**Background**

Our toy brand sells through large retail chains, which review every line each year. Limp joints and broken limbs are what get such toys returned. We want a sports coupe that a child aged six or over folds by hand into a standing robot, and back. It has no batteries. We expect to sell 200,000 a year.

**Goals**

- The robot is at least 140 mm tall and stands unaided on a 5° slope.
- Its head and waist turn, its arms swing right round, its elbows bend at least 75° and each leg spreads at least 30°.
- Each fist holds a 5 g accessory on a 5 mm peg, and the arm keeps its pose with it.
- The car rolls freely on tables and hard floors and looks closed from outside.
- It converts without tools or loose parts, and no catch needs more than 10 N.

**Constraints**

- The car fits a tray of 180 × 95 × 65 mm, over everything that sticks out.
- Mass is at most 125 g.
- The joints still hold after 2,000 conversions.
- The car survives a 50 N push from above, anywhere on its top.
- A 50 N pull on an arm or leg breaks nothing.
- It meets EN 71-1 and ASTM F963 for the stated age.
- The maker is a general toy factory with plastics moulding, die casting, presswork, wire and pin making, painting, pad printing, sewing and hand assembly. Its suppliers cover fasteners, springs, rubber, electronics, textiles and packaging.

## Design

**Where the robot comes from**

The tray allows 180 mm of car, and the robot must stand at least 140 mm tall. The obvious layout is a complete robot under a one-piece car shell that swings onto its back. But such a shell is as long as the robot is tall, and it hangs behind the heels. So I make the car's panels into the limbs.

The nose splits on the centre line into two lower legs. Each half's bonnet panel swings forward to become a foot. Door, mirror and rear haunch form one panel on each arm, the rear bumper is the chest, and only the roof stays on the back. Inside, the torso lies face down with the head to the rear.

This fixes one awkward motion. The bumper can only fold toward the car's underside, because the deck is above it, while the bonnet panels open upward. Chest and toes would face opposite ways, so the waist turns half round. Its flange has two flats on which spring fingers click at 0° and 180°.

From head top to shoulder line is 29.5 mm, from there to the hips 54, to the knee 25 and to the sole 55. With the legs splayed 15° that gives about 160 mm.

**Getting the arms past the chest**

Folded down, the chest is just under 39 mm wide on each side of the centre line. In the car the forearms' inner faces lie only 19.5 mm out. I could narrow the bumper, but then the car's tail no longer lines up with its flanks. Instead each shoulder sits on a rod that pulls out 20.5 mm, which puts the forearm at 40 mm. The two rods are identical and pass each other on either side of a rib in the torso. A 0.3 mm ridge clicks into a spring finger at each end of the travel.

The roof rides on two 17 mm links. Swung through 63°, they lift it 13.5 mm off the back and keep it parallel, which gives the legs room to turn beneath it. A single hinge would leave it slanting, with one end further out.

**Friction that lasts**

Every pose is held by friction. The shoulder needs most care: 5 g at 48 mm is 2.4 mN m, and an arm of some 13 g with its centre about 25 mm out adds 3.2, so under 6 mN m in all. I estimate at least 18 mN m in swing and 9 in spread; these are for an acetal ball, and the zinc one chosen below grips harder.

The simplest friction joint is a tight pin in a tight hole. Mouldings stray by about 0.1 mm, though, which is as much as such a fit has to give. So at elbow, knee and ankle a long fork springs over a tongue that is up to 0.25 mm too wide. The steel pin is fast in one cheek only, so the other is free to bend. The cheeks are 9 to 10 mm long, so wear of a few hundredths costs only part of the grip.

Hips and shoulders must both swing and spread. Two crossed hinges would do it, with another piece and pin in every joint. A ball does it in one: 7.5 mm at the hip, 6 mm at the shoulder, each squeezed 0.4 mm by two slit jaws. It also answers a 50 N pull to the side: a leg should leave its ball at roughly 22 N and an arm, whose ball is zinc, at roughly 27, before anything breaks, and snap back on. Pulled along its length, an arm stays on. If its rod is out, 50 N then acts 28.5 mm from the torso's wall and puts about 150 MPa into the rod, which is more than any plastic of this kind takes. So the rods are die-cast in zinc, which yields only above 200 MPa. Zinc rubs harder on ABS than acetal does; taking its friction as 0.3, the rod's click lets go at about 7 N, so pulling out the shoulder does not pull off the arm.

The ankle carries the robot. Taking 117 g, each foot bears 0.57 N; if all of it stood on the toe, at most 42 mm from the pin, the ankle would need 24 mN m. I estimate 31 mN m from pads 5.6 mm across. A tail on the foot stops it at 71° open, but the floor pushes the toe away from that stop, so friction alone resists. That estimate is for the full 0.25 mm, though: mouldings 0.1 mm off leave 31 × 0.15 / 0.25 = 19 mN m, which is too little, and ABS that stays bent also relaxes (item 3 below).

**The push from above**

For the axles and joints, the worst case is 50 N right above one wheel. The wheel's middle is 3.8 mm outside its boss, so the 2 mm pin sees 190 N mm and 190 / 0.785 = 242 MPa, which drawn steel wire stands, as it yields at about 300. A push on one edge of the roof can go almost wholly through one hip or one shoulder. With 50 N at 8.3 mm, a neck of the hip bar sees about 36 MPa; a shoulder's neck, at 5 mm, sees about 41 MPa. Acetal, which yields at about 60, carries that, and it slides well against ABS, so the hip bar is acetal; the zinc of the rods carries it too. In the car a peg in each door enters the nose and ties arm to leg, so that the body does not sag between the axles. Pressed right above it, this ABS peg sees about 41 MPa, which is close to its limit of 40 to 45 (item 4 below).

At the wing's tips 50 N acts about 13 mm outside the gussets. A blade 2.4 mm thick would see some 60 MPa there, which is more than ABS takes. So the blade is 3.4 mm thick: 60 × (2.4 / 3.4)² = 30 MPa. A mirror's tip reaches 8.5 mm past its hollow stalk, and I have not yet worked out 50 N there.

**Making 200,000 a year**

Die-cast panels would feel solid. But zinc at 1 mm weighs nearly four times as much as ABS at 1.7 mm, and the 8 g chest alone would come to some 30 g. So only the two shoulder rods are zinc, nickel plated like the pins. The other 32 body pieces and wheels are injection moulded: ABS throughout, apart from the acetal hip bar. Panels are 1.4 mm thick, the bumper 1.7 and the inner shells 1.2, with about a degree of draft. Torso, head and pelvis are open half shells that trap the turning joints between them. Pegs, hooks and spring fingers are moulded in, so there are no separate springs to lose or fit. Side holes and hooks need slides in some moulds, and I accept those where they replace a piece.

Fourteen pins are cold headed from steel wire and nickel plated. Neither the maker nor its suppliers list plating, so a plater has to be found. The 17 tapping screws, all 2.3 × 8 mm, are the only bought parts. There is no wiring.

**Putting it together**

The chest, head, pelvis and rods are laid in the torso's front half. The back half arrives with its links, engine, roof and wing already fitted, which hides its own side. So the three torso screws are driven from the front. Legs and arms are built separately and snapped on last. For repair a limb pulls off and the screws come out; the pins are pressed in for good.

**Check against the brief**

- Robot height: met, about 160 mm against 140.
- Slope: to be tested. I put the centre of mass 93 mm up and 16 mm ahead of the heels, which gives 10° against 5°, if the ankles hold (item 3).
- Movement: met. Head and waist turn, arms swing right round, elbows bend 90° against 75° and legs spread 45° against 30°. A hanging arm spreads only about 60° before its wheel meets the chest, and a leg swings back only about 40° before it meets the roof. Splayed legs also brush the roof when the waist turns.
- Accessory: the 4.75 mm slit hole springs on the 5 mm peg; grip and pose to be tested.
- Rolling: to be tested. The wheels have 0.4 mm of end float. The bumper clears the floor by only about 3 mm, so it will drag on carpet.
- Closed look: missed in two places. Above each rear wheel an opening some 10 mm long stays between haunch and bumper, and between windscreen and bonnet a gap of up to 14 mm shows the frames of the legs (item 2 below). Elsewhere most seams are about 0.4 mm, and the deck and bumper have open notches.
- Conversion: no tools or loose parts, met. Catch forces are estimated at 3 to 7 N against 10; to be tested.
- Tray: met, at about 163 mm long, 85 mm over the mirrors and 57 mm high, against 180 × 95 × 65.
- Mass: about 117 g by the volumes of the pieces, 10 of it in the zinc rods, against 125; to be weighed.
- 2,000 conversions: to be tested. Wear of the ball seats, above all the shoulders' on zinc, and of the ankle pads is what I would watch, with the slow loss of spring in forks and jaws.
- 50 N push: to be tested. Pins, necks and the wing's blade should hold, but the door pegs are near their limit and the mirrors are still to be worked out (item 4).
- 50 N pull: missed for an arm pulled lengthwise with its rod out. The rod holds, but the torso round it is not made for that load (item 1 below). The rest is to be tested; pulled to the side, a limb should come off first.
- EN 71-1 and ASTM F963: to be tested.

**Still to be changed**

The model below has none of these yet, and all hold up its release.

1. Work out the torso's slots and ribs for a 50 N pull on an arm whose rod is out. Only 9.5 mm of the rod is then left inside, so its end presses on ribs 1.1 mm thick with at least 50 × 28.5 / 9.5 = 150 N.
2. Run each haunch back to the bumper, and widen the knee guard on each leg's frame into a cover that fills the gap from bonnet panel to windscreen; a longer roof would block the legs when the waist turns. That turn has to be checked again, and so has the spread of a raised arm, whose longer haunch then swings toward the chest.
3. Give the ankles more pinch or larger pads, sized for mouldings 0.1 mm off and for what the ABS loses as it relaxes.
4. Thicken the door pegs to 3 mm, which gives 41 × (2.6 / 3)³ = 27 MPa, and size the mirrors' stalks for 50 N at the tip.

The first two add about 3 g. That makes perhaps 120 g against 125, and the ankles then need 25 mN m, even from the loosest mouldings.

design.py (build123d, millimetres) builds the pieces and their assembly, and ends with product, the parts list, where each made piece names the folder of its shop programs. Its other words: bodies: what moves as one, the first standing still; joins: how the copies of a body hold; joints: a tree, each at 0 in the pose drawn; stops: copies that meet at the end of a range; loops: pins that close a linkage; followers: pushed along until they touch; rolls: how it runs on the floor; order: each copy with the way it comes from, and how far; show: about six seconds of the product at work; along: threaded on before the wire is fixed; limbs: a latch, tab or flap that bends as part of its piece; yearly: how many are made in a year; spec: the ratings, loads, sizes and flows of such a product; tools: tool points with their payload. Part 1 of 3:

FILE: design.py
"""Transforming racing car robot, drawn as the car: x to its right, y forward from the rear axle, z up.
Body panels are drawn in these car lines, the right one of each pair; right and left are the car's.
The robot lies face down inside, head to the rear. It has no motor: each joint is set by hand and held by friction."""
import math
from functools import cache

from build123d import *


# Moulding
DRAFT = math.tan(math.radians(1))
PANEL, WALL, RIB = 1.4, 1.2, 1.1                # walls of body panels and of inner shells, ribs
BUMPER_WALL, BONNET_WALL = 1.7, 1.4
SEAM = 0.2                                      # half the gap between panels
PLAY = 0.05                                     # at a stop
FAR = 200

# Pins and screws
PIN_D, PIN_FAST, PIN_FREE = 2, 1.97, 2.2        # shank, the hole that its knurl bites into, the holes in which it turns
WHEEL_PIN, HINGE_PIN, ROOF_PIN = 16, 9, 16
WHEEL_PIN_HEAD, PIN_HEAD, PIN_HEAD_H = 4, 3.4, 0.9
DIMPLE_D, DIMPLE = 2.2, 0.15                    # in the head of a wheel's pin
SCREW_D, SCREW_L, SCREW_HEAD, SCREW_HEAD_H = 2.3, 8, 4.4, 1.9   # pan head tapping screw
PILOT_D, CLEAR_D, BOSS_D, WELL_D, WELL_BORE = 1.8, 2.5, 4.6, 7.2, 4.9
SPIGOT = 0.8                                    # a boss enters its well and locates the halves
SEAT = SPIGOT + 1.5
PEG_D = 2.6                                     # locating pegs

# Friction: each pose is held by a moulded spring, which is drawn unbent, and so into the piece that it presses
PINCH, BALL_PINCH = 0.25, 0.4                   # how much too wide a tongue is for its fork, and a ball for its jaws
FINGER_PINCH = 0.15                             # how far a neck finger or an arm of the chest bracket is bent
SHOULDER_BALL, HIP_BALL = (6, 4), (7.5, 4.9)    # diameters of ball and neck
JAW_SLIT, JAW_LIP, BALL_BORE = 1.3, 0.2, 1.5
SEAT_GROOVE = 0.35                              # width of the groove through each jaw's seat, as a share of the ball's diameter
SHOULDER_WINDOW, HIP_WINDOW = [(5.8, 2), (11, 1.9)], [(6.6, 2.3), (11.4, 1.7)]   # distance from the ball, radius: it makes the jaws long springs

# Wheels
WHEELBASE, WHEEL_R, WHEEL_W = 81, 17, 12
FRONT_TRACK, REAR_TRACK = 31, 35                # middle of the tread from the centre line
WHEEL_BORE, WHEEL_FLOAT, HUB_IN, HUB_OUT = 2.2, 0.2, -3.6, 4.9
SPOKES, TREAD_NOTCHES, NOTCH_W, NOTCH_SLANT = 5, 20, 1.1, 18
WHEEL_SECTION = [(WHEEL_BORE / 2, 1.8), (WHEEL_BORE / 2 + 0.07, HUB_IN), (2.3, HUB_IN), (2.4, 1.8, 0.5), (7.7, 1.8), (8.2, 1.3), (12.1, 1.3, 1), (13.5, 4.3, 0.4), (15.45, 4.3, 0.8), (15.6, -WHEEL_W / 2), (16.85, -WHEEL_W / 2, 0.8), (WHEEL_R, 0),
                 (16.85, 5.7, 2), (13.8, 5.9), (13.7, 5.55), (13.3, 5.55), (13.2, WHEEL_W / 2), (12.5, WHEEL_W / 2), (11.2, 2.5, 1), (8.8, 2.5), (8.4, 3), (2.7, 3),
                 (2.6, HUB_OUT + 0.3), (2.3, HUB_OUT + 0.3), (2.25, HUB_OUT), (WHEEL_BORE / 2 + 0.05, HUB_OUT)]
HUB_NUT, HUB_NUT_TOP = 3.5, 4.5                 # a five-sided nut with a bead on each corner
SPOKE_ROWS = [(5.8, 0.8, 0.3, 3.2), (7, 1.2, 0.5, 3.9), (12.7, 2.8, 2, 5.6)]   # radius, half width at foot and crest, crest
NOTCH_SECTION = [(16.5, 2.4), (16.4, 4.3), (15.6, 5.3), (14.6, 5.45), (14.6, 7), (18, 7), (18, 2.4)]
ARCH_R, ARCH_LIP, RELIEF = 18.7, 2.6, 0.45

# Nose: sections (x, z) along y from the centre line over bonnet crease, valley, wing crown and shoulder to the sill
NOSE_ROWS = [
    (48, (-2, 47), (24, 44.4), (27, 43), (30.5, 43.8), (34.2, 42.6), (35.4, 37), (36.2, 25), (35.8, 12), (33.8, 2)),
    (66, (-2, 46.8), (21.5, 45), (25.5, 43.6), (30, 45.4), (34.6, 43.8), (36, 37), (36.6, 25), (36, 12), (34, 2)),
    (82, (-2, 43), (18, 41.8), (23.5, 41.4), (29.5, 43.4), (34.6, 41.6), (36.2, 35), (36.7, 25), (36.1, 12), (34, 2)),
    (98, (-2, 37.8), (14, 36.8), (22, 36), (28.5, 36.9), (33.6, 35), (35.4, 29), (36, 21), (35.4, 12), (33.4, 2)),
    (118, (-2, 29.5), (10, 28.8), (19, 27.4), (25, 26.4), (30, 24.5), (31.8, 20.5), (32.6, 15.5), (32.2, 9.5), (30.8, 2))]
NOSE_BLENDS = [0.8, 2, 3, 4, 4, 6, 4]
FACE_ROWS = [                                   # sections (y, z) of its front along x
    (-2, (108.5, 2), (116, 15.5), (112.8, 20), (109.4, 32), (104, 50)),
    (14, (106.3, 2), (113.4, 15.5), (110.6, 20), (106.8, 32), (101.4, 50)),
    (27, (103, 2), (109.6, 15.5), (107.2, 20), (103.2, 32), (97.6, 50)),
    (33, (100.8, 2), (106.2, 15.5), (104.4, 20), (100.4, 32), (94.8, 50)),
    (39, (96.5, 2), (100.5, 15.5), (99, 20), (95, 32), (89.5, 50))]
FACE_BLENDS, FACE_R = [1.2, 2, 4], 2
DOOR_SEAM = [(52, 7), (49.4, 60)]
NOSE_SILL_END = (140, 10)
GRILLE = [(-1, 17.8), (10.5, 18), (13, 25.5), (29, 30.5), (29.6, 34.2), (13.5, 30.6), (-1, 30.4)]
HEADLAMP = [(14.5, 27.2), (28, 31.3), (28.3, 33), (13.8, 29.5)]
INTAKE = [(12, 17.6), (27.5, 16.8, 2), (28.8, 28.8), (14.2, 24.4)]
INTAKE_STEP, CHIN = [(11, 16), (18.6, 16), (19.2, 22.2), (12, 22.6)], [(-1, 11), (25.2, 11), (26, 15.8), (-1, 15.8)]
FOG_LAMP, GRILLE_HOLE = (20, 18.2, 26, 22), (2.4, 23.4, 4.8, 25.6)
TONGUE_IN, TONGUE_OUT, TONGUE_END, TONGUE_SLOT = 7, 20, 98.2, 100.2
BONNET_BEVEL, BONNET_LEVEL, BONNET_SETBACK = 0.75, 41.4, 1.5   # its front edges are undercut below this height, to swing clear
NOSE_KEEL = [(89, 39.5), (98, 35.5), (106, 32.5), (106, 42), (89, 42)]   # thickens the strip between the bonnet's tongue and the centre line
BONNET_EDGE = [(TONGUE_IN, 87.6), (TONGUE_OUT, 86), (27.4, 78)]
BONNET_REAR = [(27.4, 54, 1), (14, 62, 12), (SEAM, 65, 1)]

# Side panel: sections (x, z) along y from the top rim to the sill
SIDE_ROWS = [
    (-16, (25, 50.2), (31.8, 49), (36.2, 40.3), (39.2, 30), (38.8, 13), (36.6, 2)),
    (-5, (25, 50.9), (32, 50), (36.8, 41.3), (39.2, 30), (38.8, 13), (36.6, 2)),
    (6, (25, 49.6), (32.2, 48.8), (36.8, 41), (39, 30), (38.6, 13), (36.4, 2)),
    (16, (25, 47), (32.2, 46.3), (36.3, 39.8), (38.4, 28), (37.8, 13), (35.7, 2)),
    (26, (25, 44.2), (32.3, 43.3), (35.7, 38.4), (37.2, 27), (36.8, 13), (34.7, 2)),
    (38, (25, 43.6), (32.6, 42.7), (35.3, 38), (36.3, 26), (36, 12), (34, 2)),
    (54, (25, 44.4), (33.4, 43.3), (35.4, 37.4), (36.2, 25), (35.8, 12), (33.8, 2))]
SIDE_BLENDS = [2.5, 4, 6, 4]
SIDE_RIM, SIDE_SILL_END = 28.6, (-40, 12)
SCOOP = [((33.6, 25, 25), (-1, 0.12, 0.02)), ((36, 30, 35.6), (-0.3, 0, 1)), ((37, 23.2, 35), (-0.55, -1, -0.33)), ((36, 51, 11), (-1, -0.08, -1)), ((0, 60, 0), (0, 1, 0))]
HAUNCH_FRONT = [((35, 22, 39.5), (-0.82, -0.008, -0.57)), ((35.4, 21.2, 39.8), (-0.5, -1, 0.3)), ((0, 40, 0), (0, 1, 0))]   # the step where the haunch rises from the door
HAUNCH_END, HAUNCH_R = ((SIDE_RIM, -12.6, 45), (0.14, -1, 0.03)), 2
DOOR_HANDLE = [(29, 39.3), (21.8, 39.3), (22.8, 36.2), (30.1, 36.2)]
SILL_LINE = 2.2
MIRROR_ROWS = [(30.2, 37.2, 44.8, 44.4, 48.1), (34, 36.2, 42.8, 44.7, 48), (42.4, 33.2, 36.4, 46.1, 47.8)]   # x, y from and to, z from and to
MIRROR_STALK, MIRROR_POCKET = [(30.2, 37.2), (33.9, 37.4), (33.2, 42.6), (30.2, 44.4)], (38.4, 44.9, 42, 47, 0.9)
HAUNCH_PEG, HAUNCH_PEG_D, HAUNCH_PEG_END = (29.8, 38.6), 2.2, -15.2   # stands free in the gap ahead of the bumper
DOOR_PEG, DOOR_TAB_X = (49.8, 15.6), (32.4, 33.9)   # a peg in the door enters a tab of the nose and carries the car's weight from arm to leg
DOOR_TAB = [(47.1, 12.4, 2.6), (54.5, 12.4), (54.5, 18.8), (47.1, 18.8, 2.6)]
DOOR_FINGER = [(48.1, 20, 0.3), (49.5, 20, 0.3), (49.7, 33, 0.6), (54.5, 33), (54.5, 36, 1), (47.7, 36, 2)]   # a spring on the nose, behind the seam
DOOR_FINGER_X, DOOR_RIDGE, DOOR_CATCH_Z = (29.7, 33.9), (32.4, 47.2), (20.2, 22.6)   # x and y of the ridge at its tip
DOOR_CATCH, DOOR_RAMP, DOOR_PAD = 0.5, 0.95, 34.4   # how far the door's hook reaches behind the ridge, the run of its ramp, and the face on which it stands

# Roof: sections (x, z) along y from the ledge over window and rail to the crown
ROOF_ROWS = [
    (-50, (31, 24), (26, 25), (21.5, 26), (17.5, 27.4), (12, 30), (0, 30.6)),
    (-37, (31, 31.4), (26, 32), (21.5, 32.6), (17.5, 33.6), (12, 35.8), (0, 36.4)),
    (-24, (31, 40.8), (26, 41), (21.5, 41.2), (17.5, 41.8), (13, 43.1), (0, 43.7)),
    (-12, (31, 44.2), (26.3, 44.5), (22.5, 44.8), (17.7, 48.2), (13.4, 49.1), (0, 49.8)),
    (0, (31, 43.6), (28.3, 44), (25.3, 44.4), (19, 52), (13.7, 53.5), (0, 54.4)),
    (13, (33, 41), (30.5, 41.6), (28.3, 42.6), (20.6, 54.1), (15.3, 55.7), (0, 56.7)),
    (27, (34, 40), (31.5, 40.6), (29.5, 41.5), (21.8, 53.4), (17, 54.7), (0, 55.8)),
    (40, (35, 39.5), (32.5, 40), (30.5, 41), (24, 50.6), (19, 52), (0, 53.3)),
    (55, (36, 37), (33.5, 37.6), (31.5, 38.6), (26, 46), (21, 47.4), (0, 48.6))]
ROOF_BLENDS = [2, 1.5, 3, 3, 12]
SCREEN_ROWS = [(20, (38, 86), (20, 94), (0, 98)), (44, (38, 43), (20, 51), (0, 55)), (62, (38, 4.4), (20, 12.4), (0, 15.4))]
SCREEN_BLENDS = [8, 12]
TAIL_ROWS = [(22, (0, -48.6, 8), (14.6, -45, 2.5), (18.4, -30.4, 5)), (41, (0, -41.6, 8), (10.4, -40.4, 2.5), (17.6, -29, 5))]   # z, plan of the tail
TAIL_R = 1.5
ROOF_PLAN = [(28.3, -23.5, 2.5), (28.3, 44.5, 2.5), (14, 49.6, 30), (0, 51, 50)]
ROOF_RIM = [(FAR, 43), (-11, 43), (-11.6, 37.8), (-24, 37.7), (-33, 33.3), (-43, 28.6), (-49, 23.6), (-FAR, 23.6)]
TAIL_NOTCH = [(0, 27.6), (4.4, 25.6), (13.5, 29), (13.5, 15)]
SIDE_WINDOW = [(27.3, 38.5), (24.6, 30, 20), (22, 19, 30), (20.2, 7, 40), (18.9, -4.6, 0.6), (23.6, -4.8), (26.6, 14, 40)]
SIDE_PANE = [(26.7, 32), (25.3, 27.5, 10), (23, 18, 30), (21.3, 6, 40), (20.2, -3.2, 0.6), (23, -3.3), (26, 14, 40)]
QUARTER_LIGHT = [(18.7, -6.8, 0.4), (18.6, -10.6, 0.4), (22.4, -10.6), (22.6, -6.6)]
WINDSCREEN = [(0, 30.4, 50), (19.6, 28.8, 1), (26.6, 42.8, 1), (13.4, 48, 30), (0, 49.4, 50)]
ROOF_PANEL = [(0, -5.4), (13.2, -5.4), (14, 10, 60), (16, 28.2), (0, 29.6)]
ROOF_RAIL = [(14.4, -24), (14.4, -5, 60), (15.4, 10, 60), (17.6, 28), (18.3, 28), (16.1, 10, 60), (15.1, -5, 60), (15.1, -24)]
ROOF_NOTCH, ROOF_NUB = (8.6, -5.9, 10.8, -2.6), ((28.2, -20.2), 1.6, 37, 39.2)   # place, diameter, foot and top of a nub on the skirt
LINE, PANE = 0.3, 0.45                          # depth of moulded lines and of the side panes
ENGINE_BAY = (-13.2, -28.4, 13.2, -11.2)
ENGINE_Z, ENGINE_SLOPE = 48.2, 0.48             # top of the plate at the bay's front, and its fall
ENGINE_SCREW, ENGINE_SEAT, ENGINE_ARM_T = (17, 9), 45, 3   # two screws through the arms of its rails into the roof
ENGINE_RAIL = [(-11.8, 47.3, 0.4), (-18, 44, 0.4)]   # where its rails hang from the plate
ENGINE_DRUMS = [(-12.6, -13.8, 4, 1.5), (-13.8, -17.4, 6, 2.8), (-17.4, -18, 5.3, 2.4), (-18, -21, 3.6, 1.9), (-21, -24.8, 6, 2.8), (-24.8, -25.4, 5.3, 2.4),
                (-25.4, -27.4, 4, 1.5)]         # y from and to, half width, height
ENGINE_BLOCKS = [(4.5, -13.4, 11.6, -12.4, 0.7), (10.8, -17, 11.8, -13, 0.7), (9, -22.4, 11.8, -19, 1.1), (10.8, -27.4, 11.8, -23.4, 0.7)]
ENGINE_TRAY, ENGINE_PLUGS = (9.7, -21.7, 11.1, -19.7), (-17.2, -24.2)   # the hollow in a block; y of the ribbed plugs beside the drums
PLUG_SECTION = [(1.4, 4), (1.4, 7), (2, 7.1), (2, 7.8), (1.4, 7.9), (1.4, 8.3), (1.9, 8.4), (1.9, 9), (1.2, 9.1), (1.2, 9.7)]

# Wing
BLADE_MIDDLE, BLADE_TIP, BLADE_SPAN, BLADE_T = (-34.2, 43.8, -47.2, 43.3), (-26.6, 47, -38.8, 46.2), 28, 3.4   # leading y, z, trailing y, z
BLADE_STATIONS = [BLADE_SPAN * k / 4 for k in range(-4, 5)]
END_PLATE = [(-24.8, 48.4), (-25.4, 50.2, 0.9), (-39.8, 47.8, 0.9), (-39.8, 46.2, 0.9), (-34.4, 42.8, 1.2), (-26.4, 43.8, 1.2)]
END_PLATE_X, END_PLATE_PARTING = (27.4, 31), 47
PEDESTAL, PEDESTAL_TOP, PEDESTAL_PANEL = (-11.4, -37.6, 11.4, -29.4, 0.8), 43.7, (-6, -38, 6, -37)
GUSSET = [(10.4, 40.6), (11.6, 40.6), (16.6, 44.6), (10.4, 44)]
WING_SCREW, WING_SEAT, DECK_SEAT, TAIL_SEAT = (7.5, -33.5), 35.9, 34.2, 32.6   # two screws clamp the engine's tail and the deck to the wing

# Bumper: sections (x, y) along z from the wheel arch to the centre line
BUMPER_ROWS = [
    (0, (33, -6), (31, -19.5), (25, -25.5), (12, -31.4), (0, -33)),
    (8, (37.5, -6), (35, -22), (29, -29.8), (13, -36.2), (0, -38)),
    (15, (39.4, -6), (36.8, -23.5), (30.6, -32.4), (13.4, -38.6), (0, -40.4)),
    (23, (39.8, -6), (37.2, -24), (30.8, -34.2), (13.6, -40.6), (0, -42.4)),
    (33, (38, -6), (35, -26), (29.8, -35.4), (13.6, -41.6), (0, -43.4)),
    (44, (32.5, -6), (30.6, -26.5), (27, -35.8), (13.6, -41.6), (0, -43.4))]
BUMPER_BLENDS = [6, 1.8, 6, 6]
SHOULDER_ROWS = [(-48, (44, 24), (30, 21.2), (13, 17.6), (0, 16.6)), (-35, (44, 36), (30, 33.2), (13, 29.8), (0, 28.8)), (-24, (44, 44), (30, 42), (13, 38.6), (0, 37.6)), (-4, (44, 56), (30, 54), (13, 51), (0, 50))]
BUMPER_RIM = [(-FAR, -3), (-17.5, 3.55, 3), (-13.8, 7.4, 3), (-17.6, 24), (-25.6, 40.2, 3), (-FAR, 50)]
BUMPER_ARCH, SHOULDER_R = 19.2, 2.5
COLLAR = [(0, 23), (4, 22.2), (9.5, 22.6), (13.4, 24.6), (15.6, 29), (19.6, 35), (29.4, 40.4), (29.4, 50)]
LAMP_DISH = [(13.6, 22.6, 1), (28.8, 31.2, 1), (29.4, 14, 2.5), (13, 9, 1)]
DISH_PLANE, DISH_DEPTH = ((21, -36.6, 19), (0.34, -0.92, -0.2)), 0.75
LAMP_FRAME = [(15, 22.2, 0.4), (27.8, 29.4, 0.6), (27.5, 23.5, 0.6), (20.3, 17.3), (18.4, 13), (14, 11.2, 0.4)]
LAMP = [(15.8, 21.9, 0.4), (27, 28.3, 0.4), (26.7, 24, 0.4), (19.6, 18, 1), (17.7, 13.7, 0.6), (14.6, 12.1, 0.3)]
EMBLEM = [(0, 17.5), (5.6, 18.4), (12.4, 20.6), (12.2, 16.2), (11.2, 15.8), (11, 13.4), (7.2, 10.6), (3.6, 8.4), (3.2, 5.4), (0, 5.2)]
EMBLEM_FEATHERS = [(0, 17), (5.8, 18), (12, 20), (11.8, 16.6), (8, 15), (7.6, 11.6), (0, 10)]
EMBLEM_Z, EMBLEM_RING, EMBLEM_EYE = 13.2, 13.4, 10
REFLECTOR = [(28.6, 9.6), (28, 7.6), (21, 6.4), (20, 7.2)]
SKIRT_NOTCH = [(11, 0), (12.4, 4.6), (17, 4.6), (19, 0)]

# Torso, head and pelvis, drawn about the shoulder line: y down the spine, z toward the back
SHOULDER, SPINE_TILT = (-5, 25), 10
TORSO_W, TORSO_D, TORSO_TOP, WAIST = 16, 10, -10.5, 32
TORSO = [(0, TORSO_TOP), (TORSO_W, TORSO_TOP, 1), (TORSO_W, 8, 6), (11, 25, 8), (11, WAIST, 1), (0, WAIST)]
TORSO_SCREWS = [(8, 11), (-8, 11), (0, 21)]
NECK_D, WAIST_D, WAIST_BORE, WAIST_WALL, FLANGE, FLANGE_T, STEM_FLOAT = 6, 9, 5, 2.3, 1.5, 2.7, 0.1
NECK_FINGER, WAIST_FINGER = (-7.6, -4.7, 1.9, -0.1), (24, 28.4, 1.9, 2.8)   # y from and to, root thickness and top of the fingers that press on the flanges
WAIST_FLAT, WAIST_PINCH = 0.25, 0.3             # the fingers are bent so far on its flange, and click onto two flats in the car and in the robot
HEAD_TOP, HEAD_D, HEAD_SCREW = -29.5, 8.3, (0, -20.5)
HEAD = [(0, HEAD_TOP), (5, HEAD_TOP, 4.5), (8.3, -24.5, 5), (8.3, -16, 4.5), (5.5, -11.8, 2), (0, -11.8)]
VISOR = [(0, -21), (5.2, -23.2), (5.2, -21), (1.4, -19), (0, -19.6)]
MOUTH_PLATE = [(0, -18.4), (4.4, -18.6), (3, -14.8), (0, -14.4)]
CREST = [(0, -27), (1.6, -27), (1, -23.2), (0, -22.2)]
HIP, HIP_X, PELVIS_D, PELVIS_SCREW, PELVIS_PLATE = 54, 12.5, 7, (0, 40), 0.8
PELVIS = [(0, WAIST + SEAM), (11, WAIST + SEAM, 1), (12.5, 42.5, 2), (4.2, 46.5, 1), (4.2, 59.3, 1.5), (0, 59.3)]
HIP_TAB, HIP_TAB_T = (-2.7, -7, 2.7, 0), 3          # keys the hip bar between two ribs of the pelvis

# Shoulder rods, chest bracket and roof link
ROD_IN, ROD_OUT, ROD_H, ROD_END, ROD_LUG, ROD_TRAVEL, BALL_X = RIB / 2 + 0.02, 4.15, 2.5, -14, 2.4, 20.5, 24
ROD_GUIDE, ROD_FINGER, ROD_COLLAR = ROD_OUT + 0.25, (7.4, 12.6, 1.6, -0.15), TORSO_W + 3   # the finger: x from and to, root thickness and top
ROD_PINCH, ROD_RIDGE, ROD_LAND = 0.1, 0.3, -1.1   # a ridge clicks into the finger's groove at each end of the travel; below the land the rod is narrower
ROD_RAMP = 25                                   # slope of the ridge's flanks: the rod slides before the arm leaves its ball
CHEST_PIVOT, CHEST_AXLE, CHEST_FLANGE, CHEST_STOP = -7.5, 3.8, 5, 16   # the stop lands on the torso this far below the pivot
CHEST_FLANGE_X = (12.9, 14.1)                   # each stub axle ends in a flange inside the torso
EAR_END, EAR_H, EAR_T = -20.5, 6.6, 1.4         # springy ears on the torso's shoulders
CHEST_CATCH_R, CHEST_CATCH, NUB_D = 11, 0.45, 3.2   # in the car a nub on the ear reaches this far under the bracket's arm
BRACKET_H, BRACKET_T, BRACKET_GAP, BRACKET_SCREW, BRACKET_SEAT, BRACKET_BAR = 2.9, 3, 0.15, 21.8, -17.1, -23.4
LINK_ROOT, LINK_L, LINK_ANGLE, LINK_SWING = (15.5, 13.2), 17, 171, 63
LINK_PITCH, LINK_RISE = 12.8, 33                # the upper link lies 8.6 from the lower one in the car, and further in the robot
LINK_W, LINK_R, LINK_WEB, LUG_T = 5.7, 2.7, 2, 2.3
LINK_CAM, TOWER_TOP = (3.2, -2.9, 1.2), 24.6    # a cam on the link stops on the tower's wall, whose top carries the shut roof
ROOF_CATCH_W, ROOF_CATCH_T, ROOF_CATCH_ANGLE = 10, 1.2, 45   # a hook holds the lower link's eye down, this far above its middle

# Arms
UPPER_ARM_L, FOREARM_L, FOREARM_R, ELBOW_R, ARM_IN, ARM_OUT = 24, 28, 4.5, 3.2, 21.6, 27.8
TONGUE, FORK, FORK_R = 1.85, 2.1, 1.5           # half widths at every forked hinge, and the radius at the fork's root
ELBOW_FORK, KNEE_FORK, PAD_D = 9, 10.2, 5.4     # free length of the cheeks, and the pads that they press on
PANEL_SCREW, PANEL_PEG = (7, 38.4), (18, 32.7)
FIST_HOLE, FIST, FIST_SLIT = 4.75, 23.9, (1.2, 12.6)   # the hole springs on a 5 mm accessory peg; width and end of its slit
ARM = [(-10, 30.2, 4.6), (8.8, 31.2, 1.5), (8.8, 34.5, 1.5), (3.1, 34.5, 3.8), (3.1, 42.3, 3.8), (9.4, 42.3, 3.5), (14.45, 36.5, 1), (14.45, 18.8, 1),
       (4.4, 18.8, 2.4), (2.2, 13.9, 2.6), (-2.6, 13.9, 2.6), (-10, 21.6, 4.6)]
ARM_POCKETS = [[(10.6, 21, 0.7), (13, 21, 0.7), (13, 35.6, 0.7), (10.6, 35.6, 0.7)], [(-7.4, 20.5, 0.6), (-2.8, 15.8, 0.6), (-2.4, 20.5, 0.6)]]
FOREARM_PLAN = [(0, -6), (FOREARM_R, -6), (FOREARM_R, 16.5, 1), (3.5, 18.9, 0.5), (FOREARM_R, 20.1, 0.5), (FOREARM_R, FOREARM_L, 1.6), (0, FOREARM_L)]
FOREARM_POCKET = [(0, ELBOW_FORK + 2), (3.1, ELBOW_FORK + 2, 1), (3.1, 16.1, 1), (1.6, 19.9, 0.6), (0, 19.9)]
ARM_SPREAD, LEG_SPREAD = 80, 45

# Legs
THIGH_L, THIGH_FOLD, THIGH_IN, THIGH_OUT, HIP_R, KNEE_R = 25, -60, -3.4, 5.8, 6.8, 4.4
THIGH_CIRCLES = [(0, 0, HIP_R), (THIGH_L, 0, KNEE_R)]
SHIN_IN, SHIN_OUT = 7.6, 23.6
SHIN = [(72.8, 8.6, 1), (104, 9.8, 2), (106.6, 15.5, 3), (103.6, 24, 3), (85.4, 24, 2), (83.6, 33.6, 3), (76, 39.4, 4), (55, 39.4, 2.3)]
SHIN_SCREWS, SHIN_PILOTS = [(66, 33.2), (101.8, 16.6)], [10.6, 8]
SHIN_WINDOW = [(66.6, 25.6, 1.5), (73.6, 13, 1.5), (76.6, 21.8, 2), (79.6, 22, 1), (78.6, 32.6, 1.5), (74.6, 36, 1.5), (70.6, 36, 1.5), (70, 29.5, 2)]
SHIN_TOE = (110, 13)                            # the tray is open from the foot's stop to here, behind the grille
KNEE_GUARD = [(55.6, 39, 2), (57.6, 35.6), (59.4, 38), (58.6, 43.4, 1.5), (56.6, 45.8, 1.5), (54.4, 44.6, 1)]
KNEE_STOP = (7.4, 9, 4)                         # from and to along the thigh, and half width, of the two ribs that stop it
LEG_PEG, LEG_PEG_D, LEG_PEG_L = (86, 12.1), 2.4, 4   # lines the two legs up in the car
LEG_HOOK_Y, LEG_HOOK_Z, LEG_CATCH = (91, 98), 17.5, 0.8   # a hook in each leg snaps behind the other's; each bends by the catch
LEG_HOOK = [(-3, 0.9), (-0.57, -LEG_CATCH), (0.6, 0.9), (3.5, 0.9), (5.5, 0.2), (19.2, -0.05), (20.6, -0.85), (SHIN_OUT - 1, -0.9), (SHIN_OUT - 1, 2.35), (-3, 2.1)]   # x, and height over their middle
FOOT_PIVOT, FOOT_LUG, FOOT_REST, FOOT_OPEN = (95, 33.4), 2.3, 70, 71
ANKLE_PAD = 5.6                                 # the foot's pads, whose friction in the fork carries the load on the toe
ANKLE_CHEEK = [(83.4, 32.4, 1.2), (84.8, 24.6, 1.2), (89.2, 24.4, 1.2)]   # the base of the shin's fork
ANKLE_ROOT = [(81.7, 33.8), (83.6, 21.4, 1.5), (90.4, 21.4), (90.4, 23.4), (85.4, 23.4), (83, 33.8)]   # the tray's wall is thickened behind the fork and under the foot's stop
FOOT_TAIL = (10.4, -36, 1.4)                    # reach, angle and end radius of the tail that stops the open foot


def in_car(y, z):
    """Car lines of a point of the torso."""
    c, s = math.cos(math.radians(SPINE_TILT)), math.sin(math.radians(SPINE_TILT))
    return SHOULDER[0] + y * c - z * s, SHOULDER[1] + y * s + z * c


def toward(point, length, angle):
    return point[0] + length * math.cos(math.radians(angle)), point[1] + length * math.sin(math.radians(angle))


ELBOW = toward(SHOULDER, UPPER_ARM_L, 0)
KNEE = toward(in_car(HIP, 0), THIGH_L, THIGH_FOLD)
THIGH_MID = (THIGH_IN + THIGH_OUT) / 2
LEG_X = HIP_X + THIGH_MID
FOOT_PIN_X = HIP_X + THIGH_OUT
FOOT_STOP = toward(FOOT_PIVOT, FOOT_TAIL[0], FOOT_TAIL[1] - FOOT_OPEN)[0] - FOOT_TAIL[2] - PLAY
CHEST = in_car(CHEST_PIVOT, 0)
LINK_ROOTS = [toward(LINK_ROOT, LINK_PITCH, LINK_RISE), LINK_ROOT]
LINK_ENDS = [toward(root, LINK_L, LINK_ANGLE) for root in LINK_ROOTS]
ROOF_HINGES = [in_car(*end) for end in LINK_ENDS]
LUG_IN, LUG_OUT = LINK_W + 0.15, LINK_W + 0.15 + LUG_T


# ---------------------------------------------------------------- Shapes that the pieces are built from
# An axis is "x", "y" or "z"; a point (a, b) of a section gives the two other coordinates in their usual order.

def spot(axis, s, a, b):
    return Vector({"x": (s, a, b), "y": (a, s, b), "z": (a, b, s)}[axis])


def both_sides(half):
    """A half outline, followed by its mirror image in a = 0."""
    return [*half, *((-p[0], *p[1:]) for p in reversed(half) if p[0])]


def square(a0, b0, a1, b1, r=0):
    return [(a0, b0, r), (a1, b0, r), (a1, b1, r), (a0, b1, r)]


def corners(points):
    """For each corner: its place, the ways in and out, the step that sets it 1 mm inward, and the tangent of half its turn."""
    p = [Vector(q[0], q[1]) for q in points]
    hand = math.copysign(1, sum(a.cross(b).Z for a, b in zip(p, p[1:] + p[:1])))
    for before, here, after in zip(p[-1:] + p, p, p[1:] + p[:1]):
        u, v = (here - before).normalized(), (after - here).normalized()
        yield here, u, v, Vector(0, 0, hand).cross(u + v) / (1 + u.dot(v)), hand * u.cross(v).Z / (1 + u.dot(v))


def outline(axis, s, points, inset=0):
    """A closed outline through corners (a, b) or (a, b, radius), set in by inset."""
    ends, edges = [], []
    for point, (here, u, v, inward, turn) in zip(points, corners(points)):
        if abs(turn) < 1e-9:
            continue
        r = max(point[2] - math.copysign(1, turn) * inset, 0.1) if len(point) > 2 and point[2] else 0
        here = here + inward * inset
        ends.append([spot(axis, s, q.X, q.Y) for q in (here - u * r * abs(turn), here + v * r * abs(turn), u)])
    for (start, end, way), (following, _, _) in zip(ends, ends[1:] + ends[:1]):
        if (end - start).length > 1e-6:
            edges.append(Edge.make_tangent_arc(start, way - spot(axis, s, 0, 0), end))
        edges.append(Edge.make_line(end, following))
    return Wire(edges)


def belt(axis, s, circles, inset=0):
    """The outline drawn taut round circles (a, b, radius), which are listed anticlockwise."""
    runs, edges = [], []
    for (a0, b0, r0), (a1, b1, r1) in zip(circles, circles[1:] + circles[:1]):
        angle = math.atan2(b1 - b0, a1 - a0) - math.acos((r0 - r1) / math.hypot(a1 - a0, b1 - b0))
        runs.append([spot(axis, s, a + (r - inset) * math.cos(angle), b + (r - inset) * math.sin(angle)) for a, b, r in ((a0, b0, r0), (a1, b1, r1))])
    for (start, end), (following, _) in zip(runs, runs[1:] + runs[:1]):
        edges += [Edge.make_line(start, end), Edge.make_tangent_arc(end, end - start, following)]
    return Wire(edges)


def prism(axis, points, *levels, form=outline):
    """An outline carried along the axis through levels: s, or (s, inset) for draft and chamfers."""
    if len(levels) == 2 and not any(isinstance(level, tuple) for level in levels):
        return Solid.extrude(Face(form(axis, levels[0], points)), spot(axis, levels[1] - levels[0], 0, 0))
    levels = [level if isinstance(level, tuple) else (level, 0) for level in levels]
    return Solid.make_loft([form(axis, s, points, inset) for s, inset in levels], ruled=True)


def drafted(start, end, edge=0, inset=0):
    """Levels from start, where a prism is widest, to end, with a chamfer of edge there."""
    lean, way = inset + DRAFT * (abs(end - start) - edge), math.copysign(1, end - start)
    return [(start, inset), (end - way * edge, lean), *([(end, lean + edge)] if edge else [])]


def parted(low, parting, high, edge=0):
    """Levels of a prism that is drafted both ways from its parting."""
    return drafted(parting, low, edge)[:0:-1] + drafted(parting, high, edge)


def turned(axis, centre, *profile):
    """A round body about centre, through (diameter, s)."""
    points = [spot(axis, s, centre[0] + d / 2, centre[1]) for d, s in [(0, profile[0][1]), *profile, (0, profile[-1][1])]]
    return Solid.revolve(Face(Wire.make_polygon(points)), 360, Axis(points[0], spot(axis, 1, 0, 0)))


def rod(axis, centre, d, start, end):
    return turned(axis, centre, (d, start), (d, end))


def cone(axis, centre, d, start, end):
    """A boss or core pin that is d across at start and drafted toward end."""
    return turned(axis, centre, (d, start), (d - 2 * DRAFT * abs(end - start), end))


def block(x0, y0, z0, x1, y1, z1):
    return prism("z", square(x0, y0, x1, y1), z0, z1)


def facets(planes, grow=0):
    """The convex body behind planes (point, outward normal), each moved out by grow."""
    body = block(-FAR, -FAR, -FAR, FAR, FAR, FAR)
    for point, normal in planes:
        body = body.split(Plane(Vector(point) + Vector(normal).normalized() * grow, z_dir=normal), Keep.BOTTOM)
    return body


def between(rows, s):
    """The points of a table of sections at station s, and how fast they move, on smooth curves through its rows."""
    k = min(max(sum(row[0] <= s for row in rows) - 1, 0), len(rows) - 2)
    chord = lambda i, j: (Vector(rows[i + 1][j]) - Vector(rows[i][j])) / (rows[i + 1][0] - rows[i][0])
    slope = lambda i, j: (chord(max(i - 1, 0), j) + chord(min(i, len(rows) - 2), j)) / 2
    h = rows[k + 1][0] - rows[k][0]
    t = (s - rows[k][0]) / h
    for j in range(1, len(rows[0])):
        p, q, c = slope(k, j), slope(k + 1, j), chord(k, j)
        u, v = 3 * c - 2 * p - q, p + q - 2 * c
        yield Vector(rows[k][j]) + (p + u * t + v * t * t) * t * h, p + u * 2 * t + v * 3 * t * t


def hull(axis, rows, blends, back, wall=0, whole=False, count=11):
    """A sculpted body, lofted through rows (s, point, point, ...). Each inner corner is blended over its length in blends;
    back closes the sections; whole mirrors them in a = 0; wall sets the skin in (or out, if negative)."""
    if whole:
        rows, blends = [(row[0], *both_sides(row[1:])) for row in rows], [*blends, *blends[::-1][not rows[0][-1][0]:]]
    sections = []
    for i in range(count):
        s = rows[0][0] + (rows[-1][0] - rows[0][0]) * i / (count - 1)
        points, rates = zip(*between(rows, s))
        skin, lengths = [], []
        for k, ((here, u, v, inward, turn), rate) in enumerate(zip(corners([*((p.X, p.Y) for p in points), *back]), rates)):
            if k in (0, len(points) - 1):
                way = u if k else v
                inward = (inward - way * inward.dot(way)).normalized()
            else:
                lengths.append(max(blends[k - 1] - wall * turn, 0.3 * blends[k - 1]))
            skin.append(spot(axis, s, *list(here + inward * wall * math.hypot(1, rate.dot(inward.normalized())))[:2]))
        edges, start = [], skin[0]
        for before, here, after, length in zip(skin, skin[1:], skin[2:], lengths):
            a, b = (here + (q - here) * (0.47 * math.tanh(length / 0.47 / (q - here).length)) for q in (before, after))
            edges += [Edge.make_line(start, a), *([Edge.make_bezier(a, here, b)] if length else [])]
            start = b
        rest = [start, skin[-1], *(spot(axis, s, *p) for p in back), skin[0]]
        sections.append(Wire(edges + [Edge.make_line(p, q) for p, q in zip(rest, rest[1:])]))
    return Solid.make_loft(sections)


def rounded(shape, r, where):
    """A body with a fillet on each crease whose middle satisfies where."""
    body, creases = shape.solid(), []
    for edge in body.edges():
        if where(edge @ 0.5):
            normals = [face.normal_at(edge @ 0.5) for face in body.faces() if edge in face.edges()]
            if normals[0].get_angle(normals[-1]) > 25:
                creases.append(edge)
    return body.fillet(r, creases)


def opposite(shape):
    return shape.mirror(Plane.YZ)


def pair(*shapes):
    return [*shapes, *map(opposite, shapes)]


def arch(y, r):
    return rod("x", (y, WHEEL_R), 2 * r, -FAR, FAR)


def cone_through(axis, centre, r, start, end):
    """An opening of radius r at end, drafted wider toward start."""
    return cone(axis, centre, 2 * (r + DRAFT * abs(end - start)), start, end)


def boss(axis, centre, root, face, d=BOSS_D):
    """A boss that is d across at its face."""
    return turned(axis, centre, (d + 1.2 * DRAFT * abs(face - root), root), (d, face))


def bore(axis, centre, d, mouth, end):
    """A cored hole with a lead-in at its mouth."""
    way = math.copysign(1, end - mouth)
    return turned(axis, centre, (d + 0.8, mouth - way * 0.1), (d, mouth + way * 0.3), (d, end))


def peg(axis, centre, d, root, tip):
    way = math.copysign(1, tip - root)
    return turned(axis, centre, (d, root), (d, tip - way * 0.4), (d - 0.8, tip))


def rib(x0, y0, x1, y1, root, top):
    """A rib along z, of the given plan at its top."""
    return prism("z", square(x0, y0, x1, y1), (root, -0.6 * DRAFT * abs(top - root)), (top, 0))


def lug(circles, x0, x1, root, tip):
    """A cheek for pins along x: circles (y, z, radius) give its side view; it thickens from z = tip to z = root."""
    return prism("x", circles, x0 - 1, x1 + 1, form=belt) & rib(x0, circles[0][0] - 30, x1, circles[0][0] + 30, root, tip)


def pilot(axis, centre, mouth, end):
    """The drafted hole in which a screw cuts its thread."""
    way = math.copysign(1, end - mouth)
    return turned(axis, centre, (PILOT_D + 0.8, mouth - way * 0.1), (PILOT_D + 0.05, mouth + way * 0.3), (PILOT_D + 0.05 - 1.2 * DRAFT * abs(end - mouth), end))


def socket(centre, face, ball, spread, window):
    """Room for a ball that snaps in along +x through face. A slit, which ends in a window, parts two springy jaws, each with a seat for the ball;
    between them the ball is free, and its neck swings toward -y as far as a sloping stop. A groove parts each seat into two lands, which brake that swing too.
    The last two solids are the neck's slot and the slit."""
    (d, neck), (x, y, z) = ball, centre
    r, half = d / 2, neck / 2 + 0.12
    lip = math.sqrt(r * r - (r - JAW_LIP) ** 2)
    sphere = lambda size, rise: Solid.make_sphere(size, Plane((x, y, z + rise), z_dir=(1, 0, 0), x_dir=(0, 1, 0)))
    funnel = lambda rise: turned("x", (y, z + rise), (d + 0.9 * (x - lip - face + 0.5), face - 0.5), (d, x - lip - 0.1), (d, x - 0.5))
    mouth = funnel(BALL_PINCH / 2 + JAW_LIP) & funnel(-BALL_PINCH / 2 - JAW_LIP)
    seats = sphere(r, BALL_PINCH / 2) & sphere(r, -BALL_PINCH / 2)
    flanks = [((x, y, z + side * half), (DRAFT, 0, side)) for side in (1, -1)]
    room = sphere(r + 0.1, 0) + cone_through("x", (y, z), r + 0.08, face - 0.5, x)
    free = room & facets(flanks)
    groove = room & facets([((x, y + side * SEAT_GROOVE * r, z), (DRAFT, side, 0)) for side in (1, -1)])
    stop = Vector(math.sin(math.radians(spread)), -math.cos(math.radians(spread)), 0)
    slot = facets([(Vector(centre) + stop * (neck / 2 + PLAY), stop), (centre, (0, 1, 0)), ((face - 0.5, y, z), (-1, 0, 0)), ((x, y - 12, z), (0, -1, 0)), *flanks])
    levels = (x + 7, 0), (face - 0.5, -0.7 * DRAFT * (x + 7 - face))
    slit = prism("x", square(y - 12, z - JAW_SLIT / 2, y + window[0][0], z + JAW_SLIT / 2), *levels) + prism("x", [(y + s, z, size) for s, size in window], *levels, form=belt)
    return [mouth, seats, free, groove, slot, slit]


def ball_stud(x, root, ball):
    """A ball at x on a neck that starts at root."""
    d, neck = ball
    return rod("x", (0, 0), neck, root, x) + Solid.make_sphere(d / 2, Plane((x, 0, 0), z_dir=(1, 0, 0), x_dir=(0, 1, 0)))


def ball_bore(end, mouth):
    """Cores out a ball and its neck along x."""
    return cone_through("x", (0, 0), BALL_BORE / 2, mouth, end)


def pads(x, place, d):
    """The two faces of a tongue at x that spread its fork, with a cone to lead them in."""
    half = FORK + PINCH / 2
    return turned("x", place, (d - 0.7, x - half), (d, x - TONGUE), (d, x + TONGUE), (d - 0.7, x + half))


def fork_holes(x, place, mouth):
    """The pin enters by a lead-in at mouth and is fast in that cheek; it is free in the other, which can thus spring."""
    return turned("x", place, (PIN_FREE, 2 * x - mouth - 1), (PIN_FREE, x), (PIN_FAST, x), (PIN_FAST, mouth - 0.3), (PIN_FAST + 0.8, mouth + 0.1))


def fork_gap(x, y, length):
    """The gap of a fork at x, from its rounded root, length short of the pin at y, toward +y."""
    root, mouth = (FORK + 0.6 * DRAFT * (way * length + PAD_D / 2) for way in (-1, 1))
    return prism("z", [(x - root, y - length, FORK_R), (x + root, y - length, FORK_R), (x + mouth, y + length), (x - mouth, y + length)], -9, 9)


# ---------------------------------------------------------------- The car's skin; wall sets it in, for the room inside and for relief

@cache
def nose_top(wall):
    return hull("y", NOSE_ROWS, NOSE_BLENDS, [(-2, 2)], wall)


@cache
def nose_face(wall):
    return hull("x", FACE_ROWS, FACE_BLENDS, [(40, 50), (40, 2)], wall, count=13)


@cache
def nose_room(wall):
    """The inside of the nose passes under the valley, so that its core draws out sideways."""
    rows = [(y, centre, crease, valley, (crown[0], min(crown[1], valley[1] - 0.3)), (shoulder[0], min(shoulder[1], valley[1] - 1.2)), *side)
            for y, centre, crease, valley, crown, shoulder, *side in NOSE_ROWS]
    return hull("y", rows, [3, 2, 2, 3, 4, 6, 4], [(-2, 2)], wall) & nose_face(wall)


def nose_limits():
    return prism("x", [(DOOR_SEAM[0][0] + SEAM, DOOR_SEAM[0][1]), NOSE_SILL_END, (NOSE_SILL_END[0], 70), (DOOR_SEAM[1][0] + SEAM, DOOR_SEAM[1][1])], (SEAM, 0.4), (42, -0.1))


def bonnet_opening(top=55):
    (_, y0), (_, y1), (x2, y2) = BONNET_EDGE
    return prism("z", [(-1, 40), (x2 + SEAM, 40), (x2 + SEAM, y2 + SEAM), (TONGUE_OUT + SEAM, y1 + SEAM), (TONGUE_OUT + SEAM, TONGUE_SLOT, 0.6),
                       (TONGUE_IN - SEAM, TONGUE_SLOT, 0.6), (TONGUE_IN - SEAM, y0 + SEAM), (-1, y0 + 2 * SEAM)], 29, top)


@cache
def side_skin(wall):
    return hull("y", SIDE_ROWS, SIDE_BLENDS, [(25, 2)], wall, count=15)


def side_body(wall):
    return (side_skin(wall) & facets([HAUNCH_END], -wall)) - facets(SCOOP, wall)


def side_limits():
    return prism("x", [SIDE_SILL_END, *((y - SEAM, z) for y, z in DOOR_SEAM), (SIDE_SILL_END[0], 70)], (SIDE_RIM, 0.1), (46, -0.1))


@cache
def roof_skin(wall):
    return hull("y", ROOF_ROWS, ROOF_BLENDS, [(-40, 15), (40, 15)], wall, whole=True, count=17)


@cache
def screen_skin(wall):
    return hull("z", SCREEN_ROWS, SCREEN_BLENDS, [(-40, -60), (40, -60)], wall, whole=True, count=5)


def roof_body(wall):
    (low, *wide), (high, *narrow) = TAIL_ROWS
    plans = [outline("z", z, both_sides([*tail, *ROOF_PLAN]), wall + DRAFT * (z - 37)) for z, tail in ((low, wide), (high, narrow), (61, narrow))]
    return roof_skin(wall) & screen_skin(wall) & Solid.make_loft(plans, ruled=True)


def under_roof():
    """What lies below the roof's rim."""
    return [prism("x", [*ROOF_RIM, (-FAR, 0), (FAR, 0)], -FAR, FAR), prism("y", both_sides(TAIL_NOTCH), -60, -40)]


@cache
def bumper_skin(wall):
    return hull("z", BUMPER_ROWS, BUMPER_BLENDS, [(-30, 0), (30, 0)], wall, whole=True)


@cache
def shoulder_skin(wall):
    return hull("y", SHOULDER_ROWS, [6, 6, 6], [(-44, -5), (44, -5)], wall, whole=True, count=7)


def bumper_body(wall):
    return bumper_skin(wall) & shoulder_skin(wall)


def bumper_openings():
    """Wheel arches, the collar through which the head rises, and two notches in the skirt."""
    return [arch(0, BUMPER_ARCH), prism("y", both_sides(COLLAR), (-48, 0.15), (-10, -0.5)), *pair(prism("y", SKIRT_NOTCH, (-48, 0.15), (-10, -0.5)))]


# ---------------------------------------------------------------- Body panels

def door_finger():
    """It hangs from the nose's wall, and the door's hook snaps behind the ridge at its tip."""
    (inner, outer), (x, y), (low, high) = DOOR_FINGER_X, DOOR_RIDGE, DOOR_CATCH_Z
    ridge = prism("z", [(x, y), (outer - 0.1, y + 1), (x - DOOR_RAMP, y + 1)], low + 0.2, high)
    return prism("x", DOOR_FINGER, *parted(inner, x, outer)) + ridge


def door_hook():
    """It stands on a pad that runs out to the door's edge."""
    (x, y), (low, high) = DOOR_RIDGE, DOOR_CATCH_Z
    crest = (x - DOOR_RAMP * DOOR_CATCH - 0.07, y + DOOR_CATCH)
    plan = [(DOOR_PAD + 0.8, y - 1.9), (DOOR_PAD + 0.8, y + 3.7), (DOOR_PAD + 0.08, y + 3.7), (DOOR_PAD, y - 0.1), (x + 0.03, y - 0.1), crest, (crest[0] - 1.3, y - 0.5), (crest[0] - 1.3, y - 1.75)]
    return prism("z", plan, low, high) & prism("x", square(y - 3, low + 0.02, y + 5, high - 0.02), *drafted(DOOR_PAD + 1, x - 3))

@cache
def make_right_nose():
    front = lambda points: prism("y", points, 96, 120)
    with BuildPart() as nose:
        add(rounded(nose_top(0) & nose_face(0), FACE_R, lambda p: p.Y > 96 and p.X > -1 and p.Z > 22))
        lips = [rod("x", (WHEELBASE, WHEEL_R), 2 * (ARCH_R + ARCH_LIP), 33.5, 40), block(30, 45, 3, 40, WHEELBASE, DOOR_SEAM[0][1] + SILL_LINE)]
        add((lips[0] + lips[1]) & nose_top(-RELIEF) & nose_face(0.3))
        add(front(GRILLE) & nose_face(-RELIEF) & nose_top(0.3))
        add(front(HEADLAMP) - nose_face(0.15), mode=Mode.SUBTRACT)
        add((front(INTAKE) - front(square(*FOG_LAMP, 0.8))) - nose_face(RELIEF), mode=Mode.SUBTRACT)
        add([front(INTAKE_STEP) & nose_face(0.2), front(CHIN) & nose_face(-LINE)])
        add(nose_room(PANEL), mode=Mode.SUBTRACT)
        add(prism("x", NOSE_KEEL, (-1, 0.05), (15, -0.15)) & nose_top(0.5) & nose_face(1))
        inner, outer = DOOR_TAB_X
        add([prism("x", points, inner, 40) & nose_room(1) for points in (DOOR_TAB, DOOR_FINGER)])
        add(nose_limits(), mode=Mode.INTERSECT)
        add([cone_through("x", (WHEELBASE, WHEEL_R), ARCH_R, 20, 40), bonnet_opening(), front(square(*GRILLE_HOLE))], mode=Mode.SUBTRACT)
        add([prism("x", DOOR_TAB, inner, outer), door_finger()])
        add(bore("x", DOOR_PEG, PEG_D + 0.2, outer, inner), mode=Mode.SUBTRACT)
        for place, depth in zip(SHIN_SCREWS, SHIN_PILOTS):
            add(boss("x", place, 38, SHIN_OUT) & nose_room(1))
            add(pilot("x", place, SHIN_OUT, SHIN_OUT + depth), mode=Mode.SUBTRACT)
    return nose.part


def foot_tail():
    """The side view of the foot's hub, with the tail that meets the shin when it is open."""
    reach, angle, r = FOOT_TAIL
    return [(*FOOT_PIVOT, FOOT_LUG + 0.8), (*toward(FOOT_PIVOT, reach, angle), r)]


@cache
def make_right_bonnet():
    """The bonnet panel swings forward on its tongue and is the foot."""
    (_, y0), *outer = BONNET_EDGE
    plans = []
    for z in (33, 48):
        bevel = BONNET_BEVEL * (z - BONNET_LEVEL)
        plans.append(outline("z", z, [(SEAM, y0 + bevel), (TONGUE_IN, y0 + bevel), (TONGUE_IN, TONGUE_END), (TONGUE_OUT, TONGUE_END), *((x, y + bevel - back) for (x, y), back in zip(outer, (0, BONNET_SETBACK))), *BONNET_REAR]))
    y, z = FOOT_PIVOT
    gusset = [(y, z, FOOT_LUG + 0.2), (y, 42, FOOT_LUG + 0.3), (FOOT_REST + 6, 45.4, 3.4)]
    hub, land = ([(y, z, r), (y, z + 8, r + 0.2)] for r in (TONGUE_END - y - 0.15, ANKLE_PAD / 2 + 0.05))
    half = FORK + PINCH / 2
    with BuildPart() as bonnet:
        add(Solid.make_loft(plans, ruled=True) & nose_top(0))
        add(nose_top(BONNET_WALL), mode=Mode.SUBTRACT)
        rest = rib(LEG_X - 3, FOOT_REST - RIB / 2, LEG_X + 3, FOOT_REST + RIB / 2, 48, SHIN[-1][1] + PLAY)
        lugs = [lug(gusset, LEG_X - 1, LEG_X + 1, 48, 30), lug(hub, LEG_X - TONGUE + 0.15, LEG_X + TONGUE - 0.15, 48, 24), lug(land, LEG_X - half, LEG_X + half, 48, z) + pads(LEG_X, FOOT_PIVOT, ANKLE_PAD)]
        add([part & nose_top(0.5) for part in (rest, *lugs)])
        add(lug(foot_tail(), LEG_X - TONGUE + 0.15, LEG_X + TONGUE - 0.15, 48, 24))
        add(rod("x", FOOT_PIVOT, PIN_FREE, TONGUE_IN, TONGUE_OUT), mode=Mode.SUBTRACT)
    return bonnet.part


def door_mirror():
    sections = [outline("x", x, square(y0, z0, y1, z1, 0.4)) for x, y0, y1, z0, z1 in MIRROR_ROWS]
    return [Solid.make_loft(sections, ruled=True), prism("z", MIRROR_STALK, (41.4, 0.1), (46, 0.15))]


def mirror_pocket():
    return prism("x", square(*MIRROR_POCKET), *drafted(MIRROR_ROWS[0][0] - 0.5, MIRROR_ROWS[1][0] - 1.2))


@cache
def make_right_side():
    (y0, z0), (y1, z1) = DOOR_SEAM[0], SIDE_SILL_END
    with BuildPart() as side:
        add(rounded(side_skin(0) & facets([HAUNCH_END]), HAUNCH_R, lambda p: p.Y < -10 and p.X > 26 and p.Z > 3))
        sill = prism("x", [(y0 + 1, 3), (y0 + 1, z0 + SILL_LINE), (10, z0 + SILL_LINE + (z1 - z0) * (10 - y0) / (y1 - y0)), (10, 3)], 30, 42)
        add((sill + rod("x", (0, WHEEL_R), 2 * (ARCH_R + ARCH_LIP), 31, 41)) & side_skin(-RELIEF) & facets([HAUNCH_END], -HAUNCH_R - 0.2))
        add(facets(HAUNCH_FRONT), mode=Mode.SUBTRACT)
        add(prism("x", DOOR_HANDLE, 33, 41) & side_skin(-0.8))
        add(facets(SCOOP), mode=Mode.SUBTRACT)
        add(door_mirror())
        add([side_body(PANEL), mirror_pocket()], mode=Mode.SUBTRACT)
        add(side_limits(), mode=Mode.INTERSECT)
        add(cone_through("x", (0, WHEEL_R), ARCH_R, 20, 42), mode=Mode.SUBTRACT)
        add([peg("y", HAUNCH_PEG, HAUNCH_PEG_D, -11.8, HAUNCH_PEG_END), peg("x", DOOR_PEG, PEG_D, 35.2, DOOR_TAB_X[0] - 1.6), door_hook()])
        x, z = HAUNCH_PEG
        add(prism("x", square(-13.3, z - 1.6, -12, z + 1.6), SIDE_RIM, x + 1.3))
        add([boss("x", place, 40, ARM_OUT, d) & side_skin(1) for place, d in ((PANEL_SCREW, BOSS_D), (PANEL_PEG, 3.8))])
        add(peg("x", PANEL_PEG, PEG_D, ARM_OUT, ARM_OUT - 3))
        add(pilot("x", PANEL_SCREW, ARM_OUT, ARM_OUT + 7.4), mode=Mode.SUBTRACT)
    return side.part


def on_engine(points, low, high):
    """A plan (x, y) raised between two heights over the engine's sloping plate."""
    corners = [Vector(x, y, ENGINE_Z + ENGINE_SLOPE * (y - ENGINE_BAY[3]) + low) for x, y, *_ in points]
    return Solid.extrude(Face(Wire.make_polygon(corners)), (0, 0, high - low))


def wing_well():
    """Takes the wing's boss; the screw passes through its floor."""
    return turned("z", WING_SCREW, (CLEAR_D, 30), (CLEAR_D, WING_SEAT), (WELL_BORE, WING_SEAT), (WELL_BORE + 0.3, 44))


@cache
def make_roof():
    above = lambda points: prism("z", points, 43.5, 62)
    with BuildPart() as roof:
        add(rounded(roof_body(0), TAIL_R, lambda p: p.Y < -12 and p.Z > 23))
        add(above(both_sides(ROOF_PANEL)) & roof_skin(-RELIEF) & screen_skin(0.2))
        add(above(both_sides(WINDSCREEN)) - screen_skin(LINE), mode=Mode.SUBTRACT)
        for points, depth in ((SIDE_WINDOW, LINE), (SIDE_PANE, PANE), (QUARTER_LIGHT, LINE), (ROOF_RAIL, LINE)):
            add(pair(prism("z", points, 40, 62) - roof_skin(depth)), mode=Mode.SUBTRACT)
        add(pair(cone("z", *ROOF_NUB)))
        add(roof_body(PANEL), mode=Mode.SUBTRACT)
        add([*under_roof(), prism("z", square(*ENGINE_BAY), 30, 60), *pair(prism("z", square(*ROOF_NOTCH), 45, 60))], mode=Mode.SUBTRACT)
        arm_top = ENGINE_SEAT + ENGINE_ARM_T
        add(pair(boss("z", ENGINE_SCREW, 58, arm_top) & roof_skin(1), boss("z", WING_SCREW, 42, DECK_SEAT, WELL_D) & roof_skin(0.6)))
        add(pair(pilot("z", ENGINE_SCREW, arm_top, ENGINE_SEAT + SCREW_L + 0.6), wing_well()), mode=Mode.SUBTRACT)
    return roof.part


def engine_tail():
    """Steps down from the plate and passes under the deck."""
    (x, y), rear = WING_SCREW, ENGINE_BAY[1] + 0.15
    section = [(rear, 39.4), (rear - 0.1, DECK_SEAT), (y - 2.6, DECK_SEAT), (y - 2.6, TAIL_SEAT), (rear + 1.6, TAIL_SEAT, 1), (rear + 1.8, 40)]
    return prism("x", section, -x - 2.8, x + 2.8)


def engine_rail():
    """A springy rail with an eye at each roof hinge and a pad that presses on the upper link; its arm reaches out to a screw."""
    upper, lower = ((*hinge, LINK_R) for hinge in ROOF_HINGES)
    (x, y), top = ENGINE_SCREW, ENGINE_SEAT + ENGINE_ARM_T
    sides = [lug(circles, LUG_IN + 0.1, LUG_OUT - 0.1, 53, 37) for circles in ([*ENGINE_RAIL, lower, upper], [(*upper[:2], LINK_R - 0.1), (y, top - ENGINE_ARM_T / 2, ENGINE_ARM_T / 2 - 0.1)])]
    pad = turned("x", upper[:2], (2 * LINK_R - 1.2, LINK_W - PINCH / 2), (2 * LINK_R - 0.5, LUG_IN + 0.2))
    return sides[0] + [sides[1], pad, prism("z", square(LUG_IN + 0.5, y - 2.6, x + 2.6, y + 2.6, 2), ENGINE_SEAT, top)]


def engine_drum(y0, y1, half_width, height):
    z = ENGINE_Z + ENGINE_SLOPE * (y0 - ENGINE_BAY[3]) - 0.4
    ends = Vector(-half_width, y0, z), Vector(half_width, y0, z)
    section = Wire([Edge.make_three_point_arc(ends[0], (0, y0, z + height + 0.4), ends[1]), Edge.make_line(ends[1], ends[0])])
    return Solid.extrude(Face(section), (0, y1 - y0, ENGINE_SLOPE * (y1 - y0)))


@cache
def make_engine():
    """The mock engine shows through the deck; it is screwed under the roof, and its rails carry the two links."""
    x0, y0, x1, y1 = ENGINE_BAY
    with BuildPart() as engine:
        add(on_engine(square(x0 + 0.15, y0 + 0.15, x1 - 0.15, y1 - 0.15), -WALL, 0.5))
        add(on_engine(square(x0 + 1, y0 + 1.1, x1 - 1, y1 - 1), 0, 1), mode=Mode.SUBTRACT)
        add([engine_drum(*drum) for drum in ENGINE_DRUMS])
        add(pair(*(on_engine(square(*plan), -0.5, height) for *plan, height in ENGINE_BLOCKS)))
        add(pair(on_engine(square(*ENGINE_TRAY), 0.5, 2)), mode=Mode.SUBTRACT)
        add(pair(*(turned("x", (y, ENGINE_Z + ENGINE_SLOPE * (y - y1)), *PLUG_SECTION) for y in ENGINE_PLUGS)))
        add([engine_tail(), *pair(engine_rail())])
        add(pair(*(rod("z", place, CLEAR_D, z, z + 4) for place, z in ((ENGINE_SCREW, ENGINE_SEAT), (WING_SCREW, TAIL_SEAT)))), mode=Mode.SUBTRACT)
        add([fork_holes(0, hinge, LUG_OUT) for hinge in ROOF_HINGES], mode=Mode.SUBTRACT)
    return engine.part


def blade_chord(x):
    """Leading y and z, trailing y and z of the wing at x."""
    return [m + (t - m) * (x / BLADE_SPAN) ** 2 for m, t in zip(BLADE_MIDDLE, BLADE_TIP)]
